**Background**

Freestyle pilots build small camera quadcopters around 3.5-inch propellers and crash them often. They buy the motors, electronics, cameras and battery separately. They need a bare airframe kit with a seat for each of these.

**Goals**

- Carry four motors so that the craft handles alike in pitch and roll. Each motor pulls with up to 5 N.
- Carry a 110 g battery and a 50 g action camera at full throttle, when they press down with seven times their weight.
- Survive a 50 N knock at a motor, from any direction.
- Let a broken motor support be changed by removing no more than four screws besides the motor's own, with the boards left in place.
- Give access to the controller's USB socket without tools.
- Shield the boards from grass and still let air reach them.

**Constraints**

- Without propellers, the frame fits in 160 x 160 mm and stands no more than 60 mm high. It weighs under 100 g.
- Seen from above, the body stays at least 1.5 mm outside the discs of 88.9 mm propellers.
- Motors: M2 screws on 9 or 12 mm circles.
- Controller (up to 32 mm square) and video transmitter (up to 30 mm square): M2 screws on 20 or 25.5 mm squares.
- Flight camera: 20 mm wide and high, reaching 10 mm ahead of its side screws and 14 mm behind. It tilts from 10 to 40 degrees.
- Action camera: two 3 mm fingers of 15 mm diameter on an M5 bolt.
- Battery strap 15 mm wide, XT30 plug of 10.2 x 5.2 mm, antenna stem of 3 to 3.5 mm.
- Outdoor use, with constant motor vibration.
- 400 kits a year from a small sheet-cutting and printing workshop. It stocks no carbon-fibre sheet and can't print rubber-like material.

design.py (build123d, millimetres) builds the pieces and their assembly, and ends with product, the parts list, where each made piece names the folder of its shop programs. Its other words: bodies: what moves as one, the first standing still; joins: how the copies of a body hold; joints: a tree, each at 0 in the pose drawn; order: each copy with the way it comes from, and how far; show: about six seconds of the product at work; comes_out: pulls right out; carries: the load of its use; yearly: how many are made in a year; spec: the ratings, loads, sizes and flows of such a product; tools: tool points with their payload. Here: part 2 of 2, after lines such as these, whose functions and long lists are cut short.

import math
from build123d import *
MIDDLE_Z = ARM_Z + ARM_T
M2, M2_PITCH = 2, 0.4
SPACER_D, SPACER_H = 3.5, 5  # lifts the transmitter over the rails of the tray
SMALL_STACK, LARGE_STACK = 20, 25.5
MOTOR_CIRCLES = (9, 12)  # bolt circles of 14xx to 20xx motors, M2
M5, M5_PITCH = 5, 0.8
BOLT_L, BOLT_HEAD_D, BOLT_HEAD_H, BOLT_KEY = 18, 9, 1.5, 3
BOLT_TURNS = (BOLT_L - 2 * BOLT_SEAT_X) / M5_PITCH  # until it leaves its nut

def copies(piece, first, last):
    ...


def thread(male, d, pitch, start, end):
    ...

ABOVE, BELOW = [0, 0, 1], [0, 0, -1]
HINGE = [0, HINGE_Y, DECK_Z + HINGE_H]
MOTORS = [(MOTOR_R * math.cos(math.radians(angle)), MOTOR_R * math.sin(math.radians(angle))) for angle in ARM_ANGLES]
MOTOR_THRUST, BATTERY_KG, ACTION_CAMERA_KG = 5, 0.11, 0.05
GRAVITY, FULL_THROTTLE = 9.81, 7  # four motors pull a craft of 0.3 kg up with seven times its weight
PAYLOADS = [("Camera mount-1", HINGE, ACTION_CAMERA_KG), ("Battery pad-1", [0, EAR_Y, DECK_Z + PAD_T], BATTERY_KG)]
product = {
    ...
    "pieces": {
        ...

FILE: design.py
        "Board spacer": {"bought": f"round knurled aluminium spacer M2x{SPACER_H}, {SPACER_D} across, threaded through",
                         "material": "aluminium 6061-T6", "finish": "black anodise", "grams": 0.09,
                         "threads": [thread(False, M2, M2_PITCH, 0, SPACER_H)]},
        "Clamp bolt": {"bought": f"ultra-low head socket screw M5x{BOLT_L}", "material": "steel", "finish": "dark grey steel", "grams": 3.2,
                       "threads": [thread(True, M5, M5_PITCH, 0, -BOLT_L)]},
        "Clamp nut": {"bought": "ISO4032 M5", "finish": "zinc steel"},
    },
    "bodies": {"frame": ["Middle plate-1"], "clamp bolt": ["Clamp bolt-1"]},
    "joins": [
        *[[press_nut, "Middle plate-1", "press"] for press_nut in copies("Press nut", 1, 8)],
        ["Left cheek-1", "Cage side-1", "snap"],
        ["Right cheek-1", "Cage side-2", "snap"],
        *[[fairing, f"Standoff-{k}", "snap"] for fairing, posts in (("Left fairing-1", (1, 3)), ("Right fairing-1", (2, 4))) for k in posts],
        ["Battery pad-1", "Top plate-1", "glue"],
        ["Clamp nut-1", "Camera mount-1", "snap"],
    ],
    # The four rotors (MOTORS), the flight camera's tilt of 10 to 40 degrees (CAMERA_PIVOT) and the action camera's
    # swing of 0 to 45 degrees (HINGE) are seats for the buyer's parts, and so are not listed as joints
    # With a camera in, the bolt goes three quarters of a turn past 0 and bends the prongs onto its fingers
    "joints": [
        {"name": "action camera clamp", "type": "screw", "on": "frame", "moves": "clamp bolt", "at": HINGE, "axis": [1, 0, 0],
         "pitch": M5_PITCH, "range": [0, 360 * BOLT_TURNS], "comes_out": True},
    ],
    "order": [
        {"put": ["Middle plate-1"]},
        {"put": copies("Press nut", 1, 8), "from": ABOVE, "travel": 10},
        {"put": copies("Stack screw", 1, 4), "from": BELOW, "travel": 25},
        {"put": copies("Stack nut", 1, 4), "from": ABOVE, "travel": 25},
        *[{"put": [arm], "from": BELOW, "travel": 10} for arm in copies("Arm", 1, 4)],
        {"put": ["Bottom plate-1"], "from": BELOW, "travel": 25},
        {"put": copies("Arm screw", 1, 8), "from": BELOW, "travel": 45},
        {"put": copies("Nose post", 1, 2) + copies("Standoff", 1, 6), "from": ABOVE, "travel": 25},
        {"put": copies("Post screw", 1, 8), "from": BELOW, "travel": 20},
        {"put": ["Tail tray-1"], "from": ABOVE, "travel": 28},
        {"put": copies("Transmitter screw", 1, 4), "from": BELOW, "travel": 25},
        {"put": copies("Board spacer", 1, 4), "from": ABOVE, "travel": 35},
        {"group": "left cage", "steps": [{"put": ["Cage side-1"]}, {"put": ["Left cheek-1"], "from": [-1, 0, 0], "travel": 10}]},
        {"put": ["@left cage"], "from": ABOVE, "travel": 30},
        {"group": "right cage", "steps": [{"put": ["Cage side-2"]}, {"put": ["Right cheek-1"], "from": [1, 0, 0], "travel": 10}]},
        {"put": ["@right cage"], "from": ABOVE, "travel": 30},
        {"group": "deck", "steps": [{"put": ["Top plate-1"]}, {"put": ["Antenna holder-1"], "from": [0, 1, 0], "travel": 20}]},
        {"put": ["@deck"], "from": ABOVE, "travel": 55},
        {"put": copies("Deck screw", 1, 2) + copies("Tail screw", 1, 2), "from": ABOVE, "travel": 68},
        {"put": ["Camera mount-1"], "from": ABOVE, "travel": 70},
        {"put": copies("Post screw", 9, 12), "from": ABOVE, "travel": 85},
        {"put": ["Battery pad-1"], "from": ABOVE, "travel": 80},
        {"put": ["Left fairing-1"], "from": [1, 0, 0], "travel": 30},
        {"put": ["Right fairing-1"], "from": [-1, 0, 0], "travel": 30},
        {"put": ["Clamp nut-1"], "from": [-1, 0, 0], "travel": 15},
        {"put": ["Clamp bolt-1"], "from": [1, 0, 0], "travel": 25},
    ],
    "show": [
        {"move": {"action camera clamp": 360 * BOLT_TURNS}, "seconds": 3, "steady": True},
        {"move": {"action camera clamp": 0}, "seconds": 3, "steady": True},
    ],
    "tools": [{"on": seat, "at": at, "payload_kg": kg} for seat, at, kg in PAYLOADS],
    "carries": [{"on": [seat], "newtons": kg * GRAVITY} for seat, _, kg in PAYLOADS],  # on the ground
    "spec": {
        "size": [144, 144, None],
        "grams": 91,
        "mates": [
            *[["Arm-1", f"PCD {circle}"] for circle in MOTOR_CIRCLES],
            *[["Middle plate-1", f"holes {side}"] for side in (SMALL_STACK, LARGE_STACK)],
        ],
        "loads": [  # in flight, at full throttle
            *[{"on": arm, "newtons": MOTOR_THRUST, "way": ABOVE, "at": [*at, MIDDLE_Z]} for arm, at in zip(copies("Arm", 1, 4), MOTORS)],
            *[{"on": seat, "newtons": kg * GRAVITY * FULL_THROTTLE, "way": BELOW, "at": at} for seat, at, kg in PAYLOADS],
        ],
    },
}
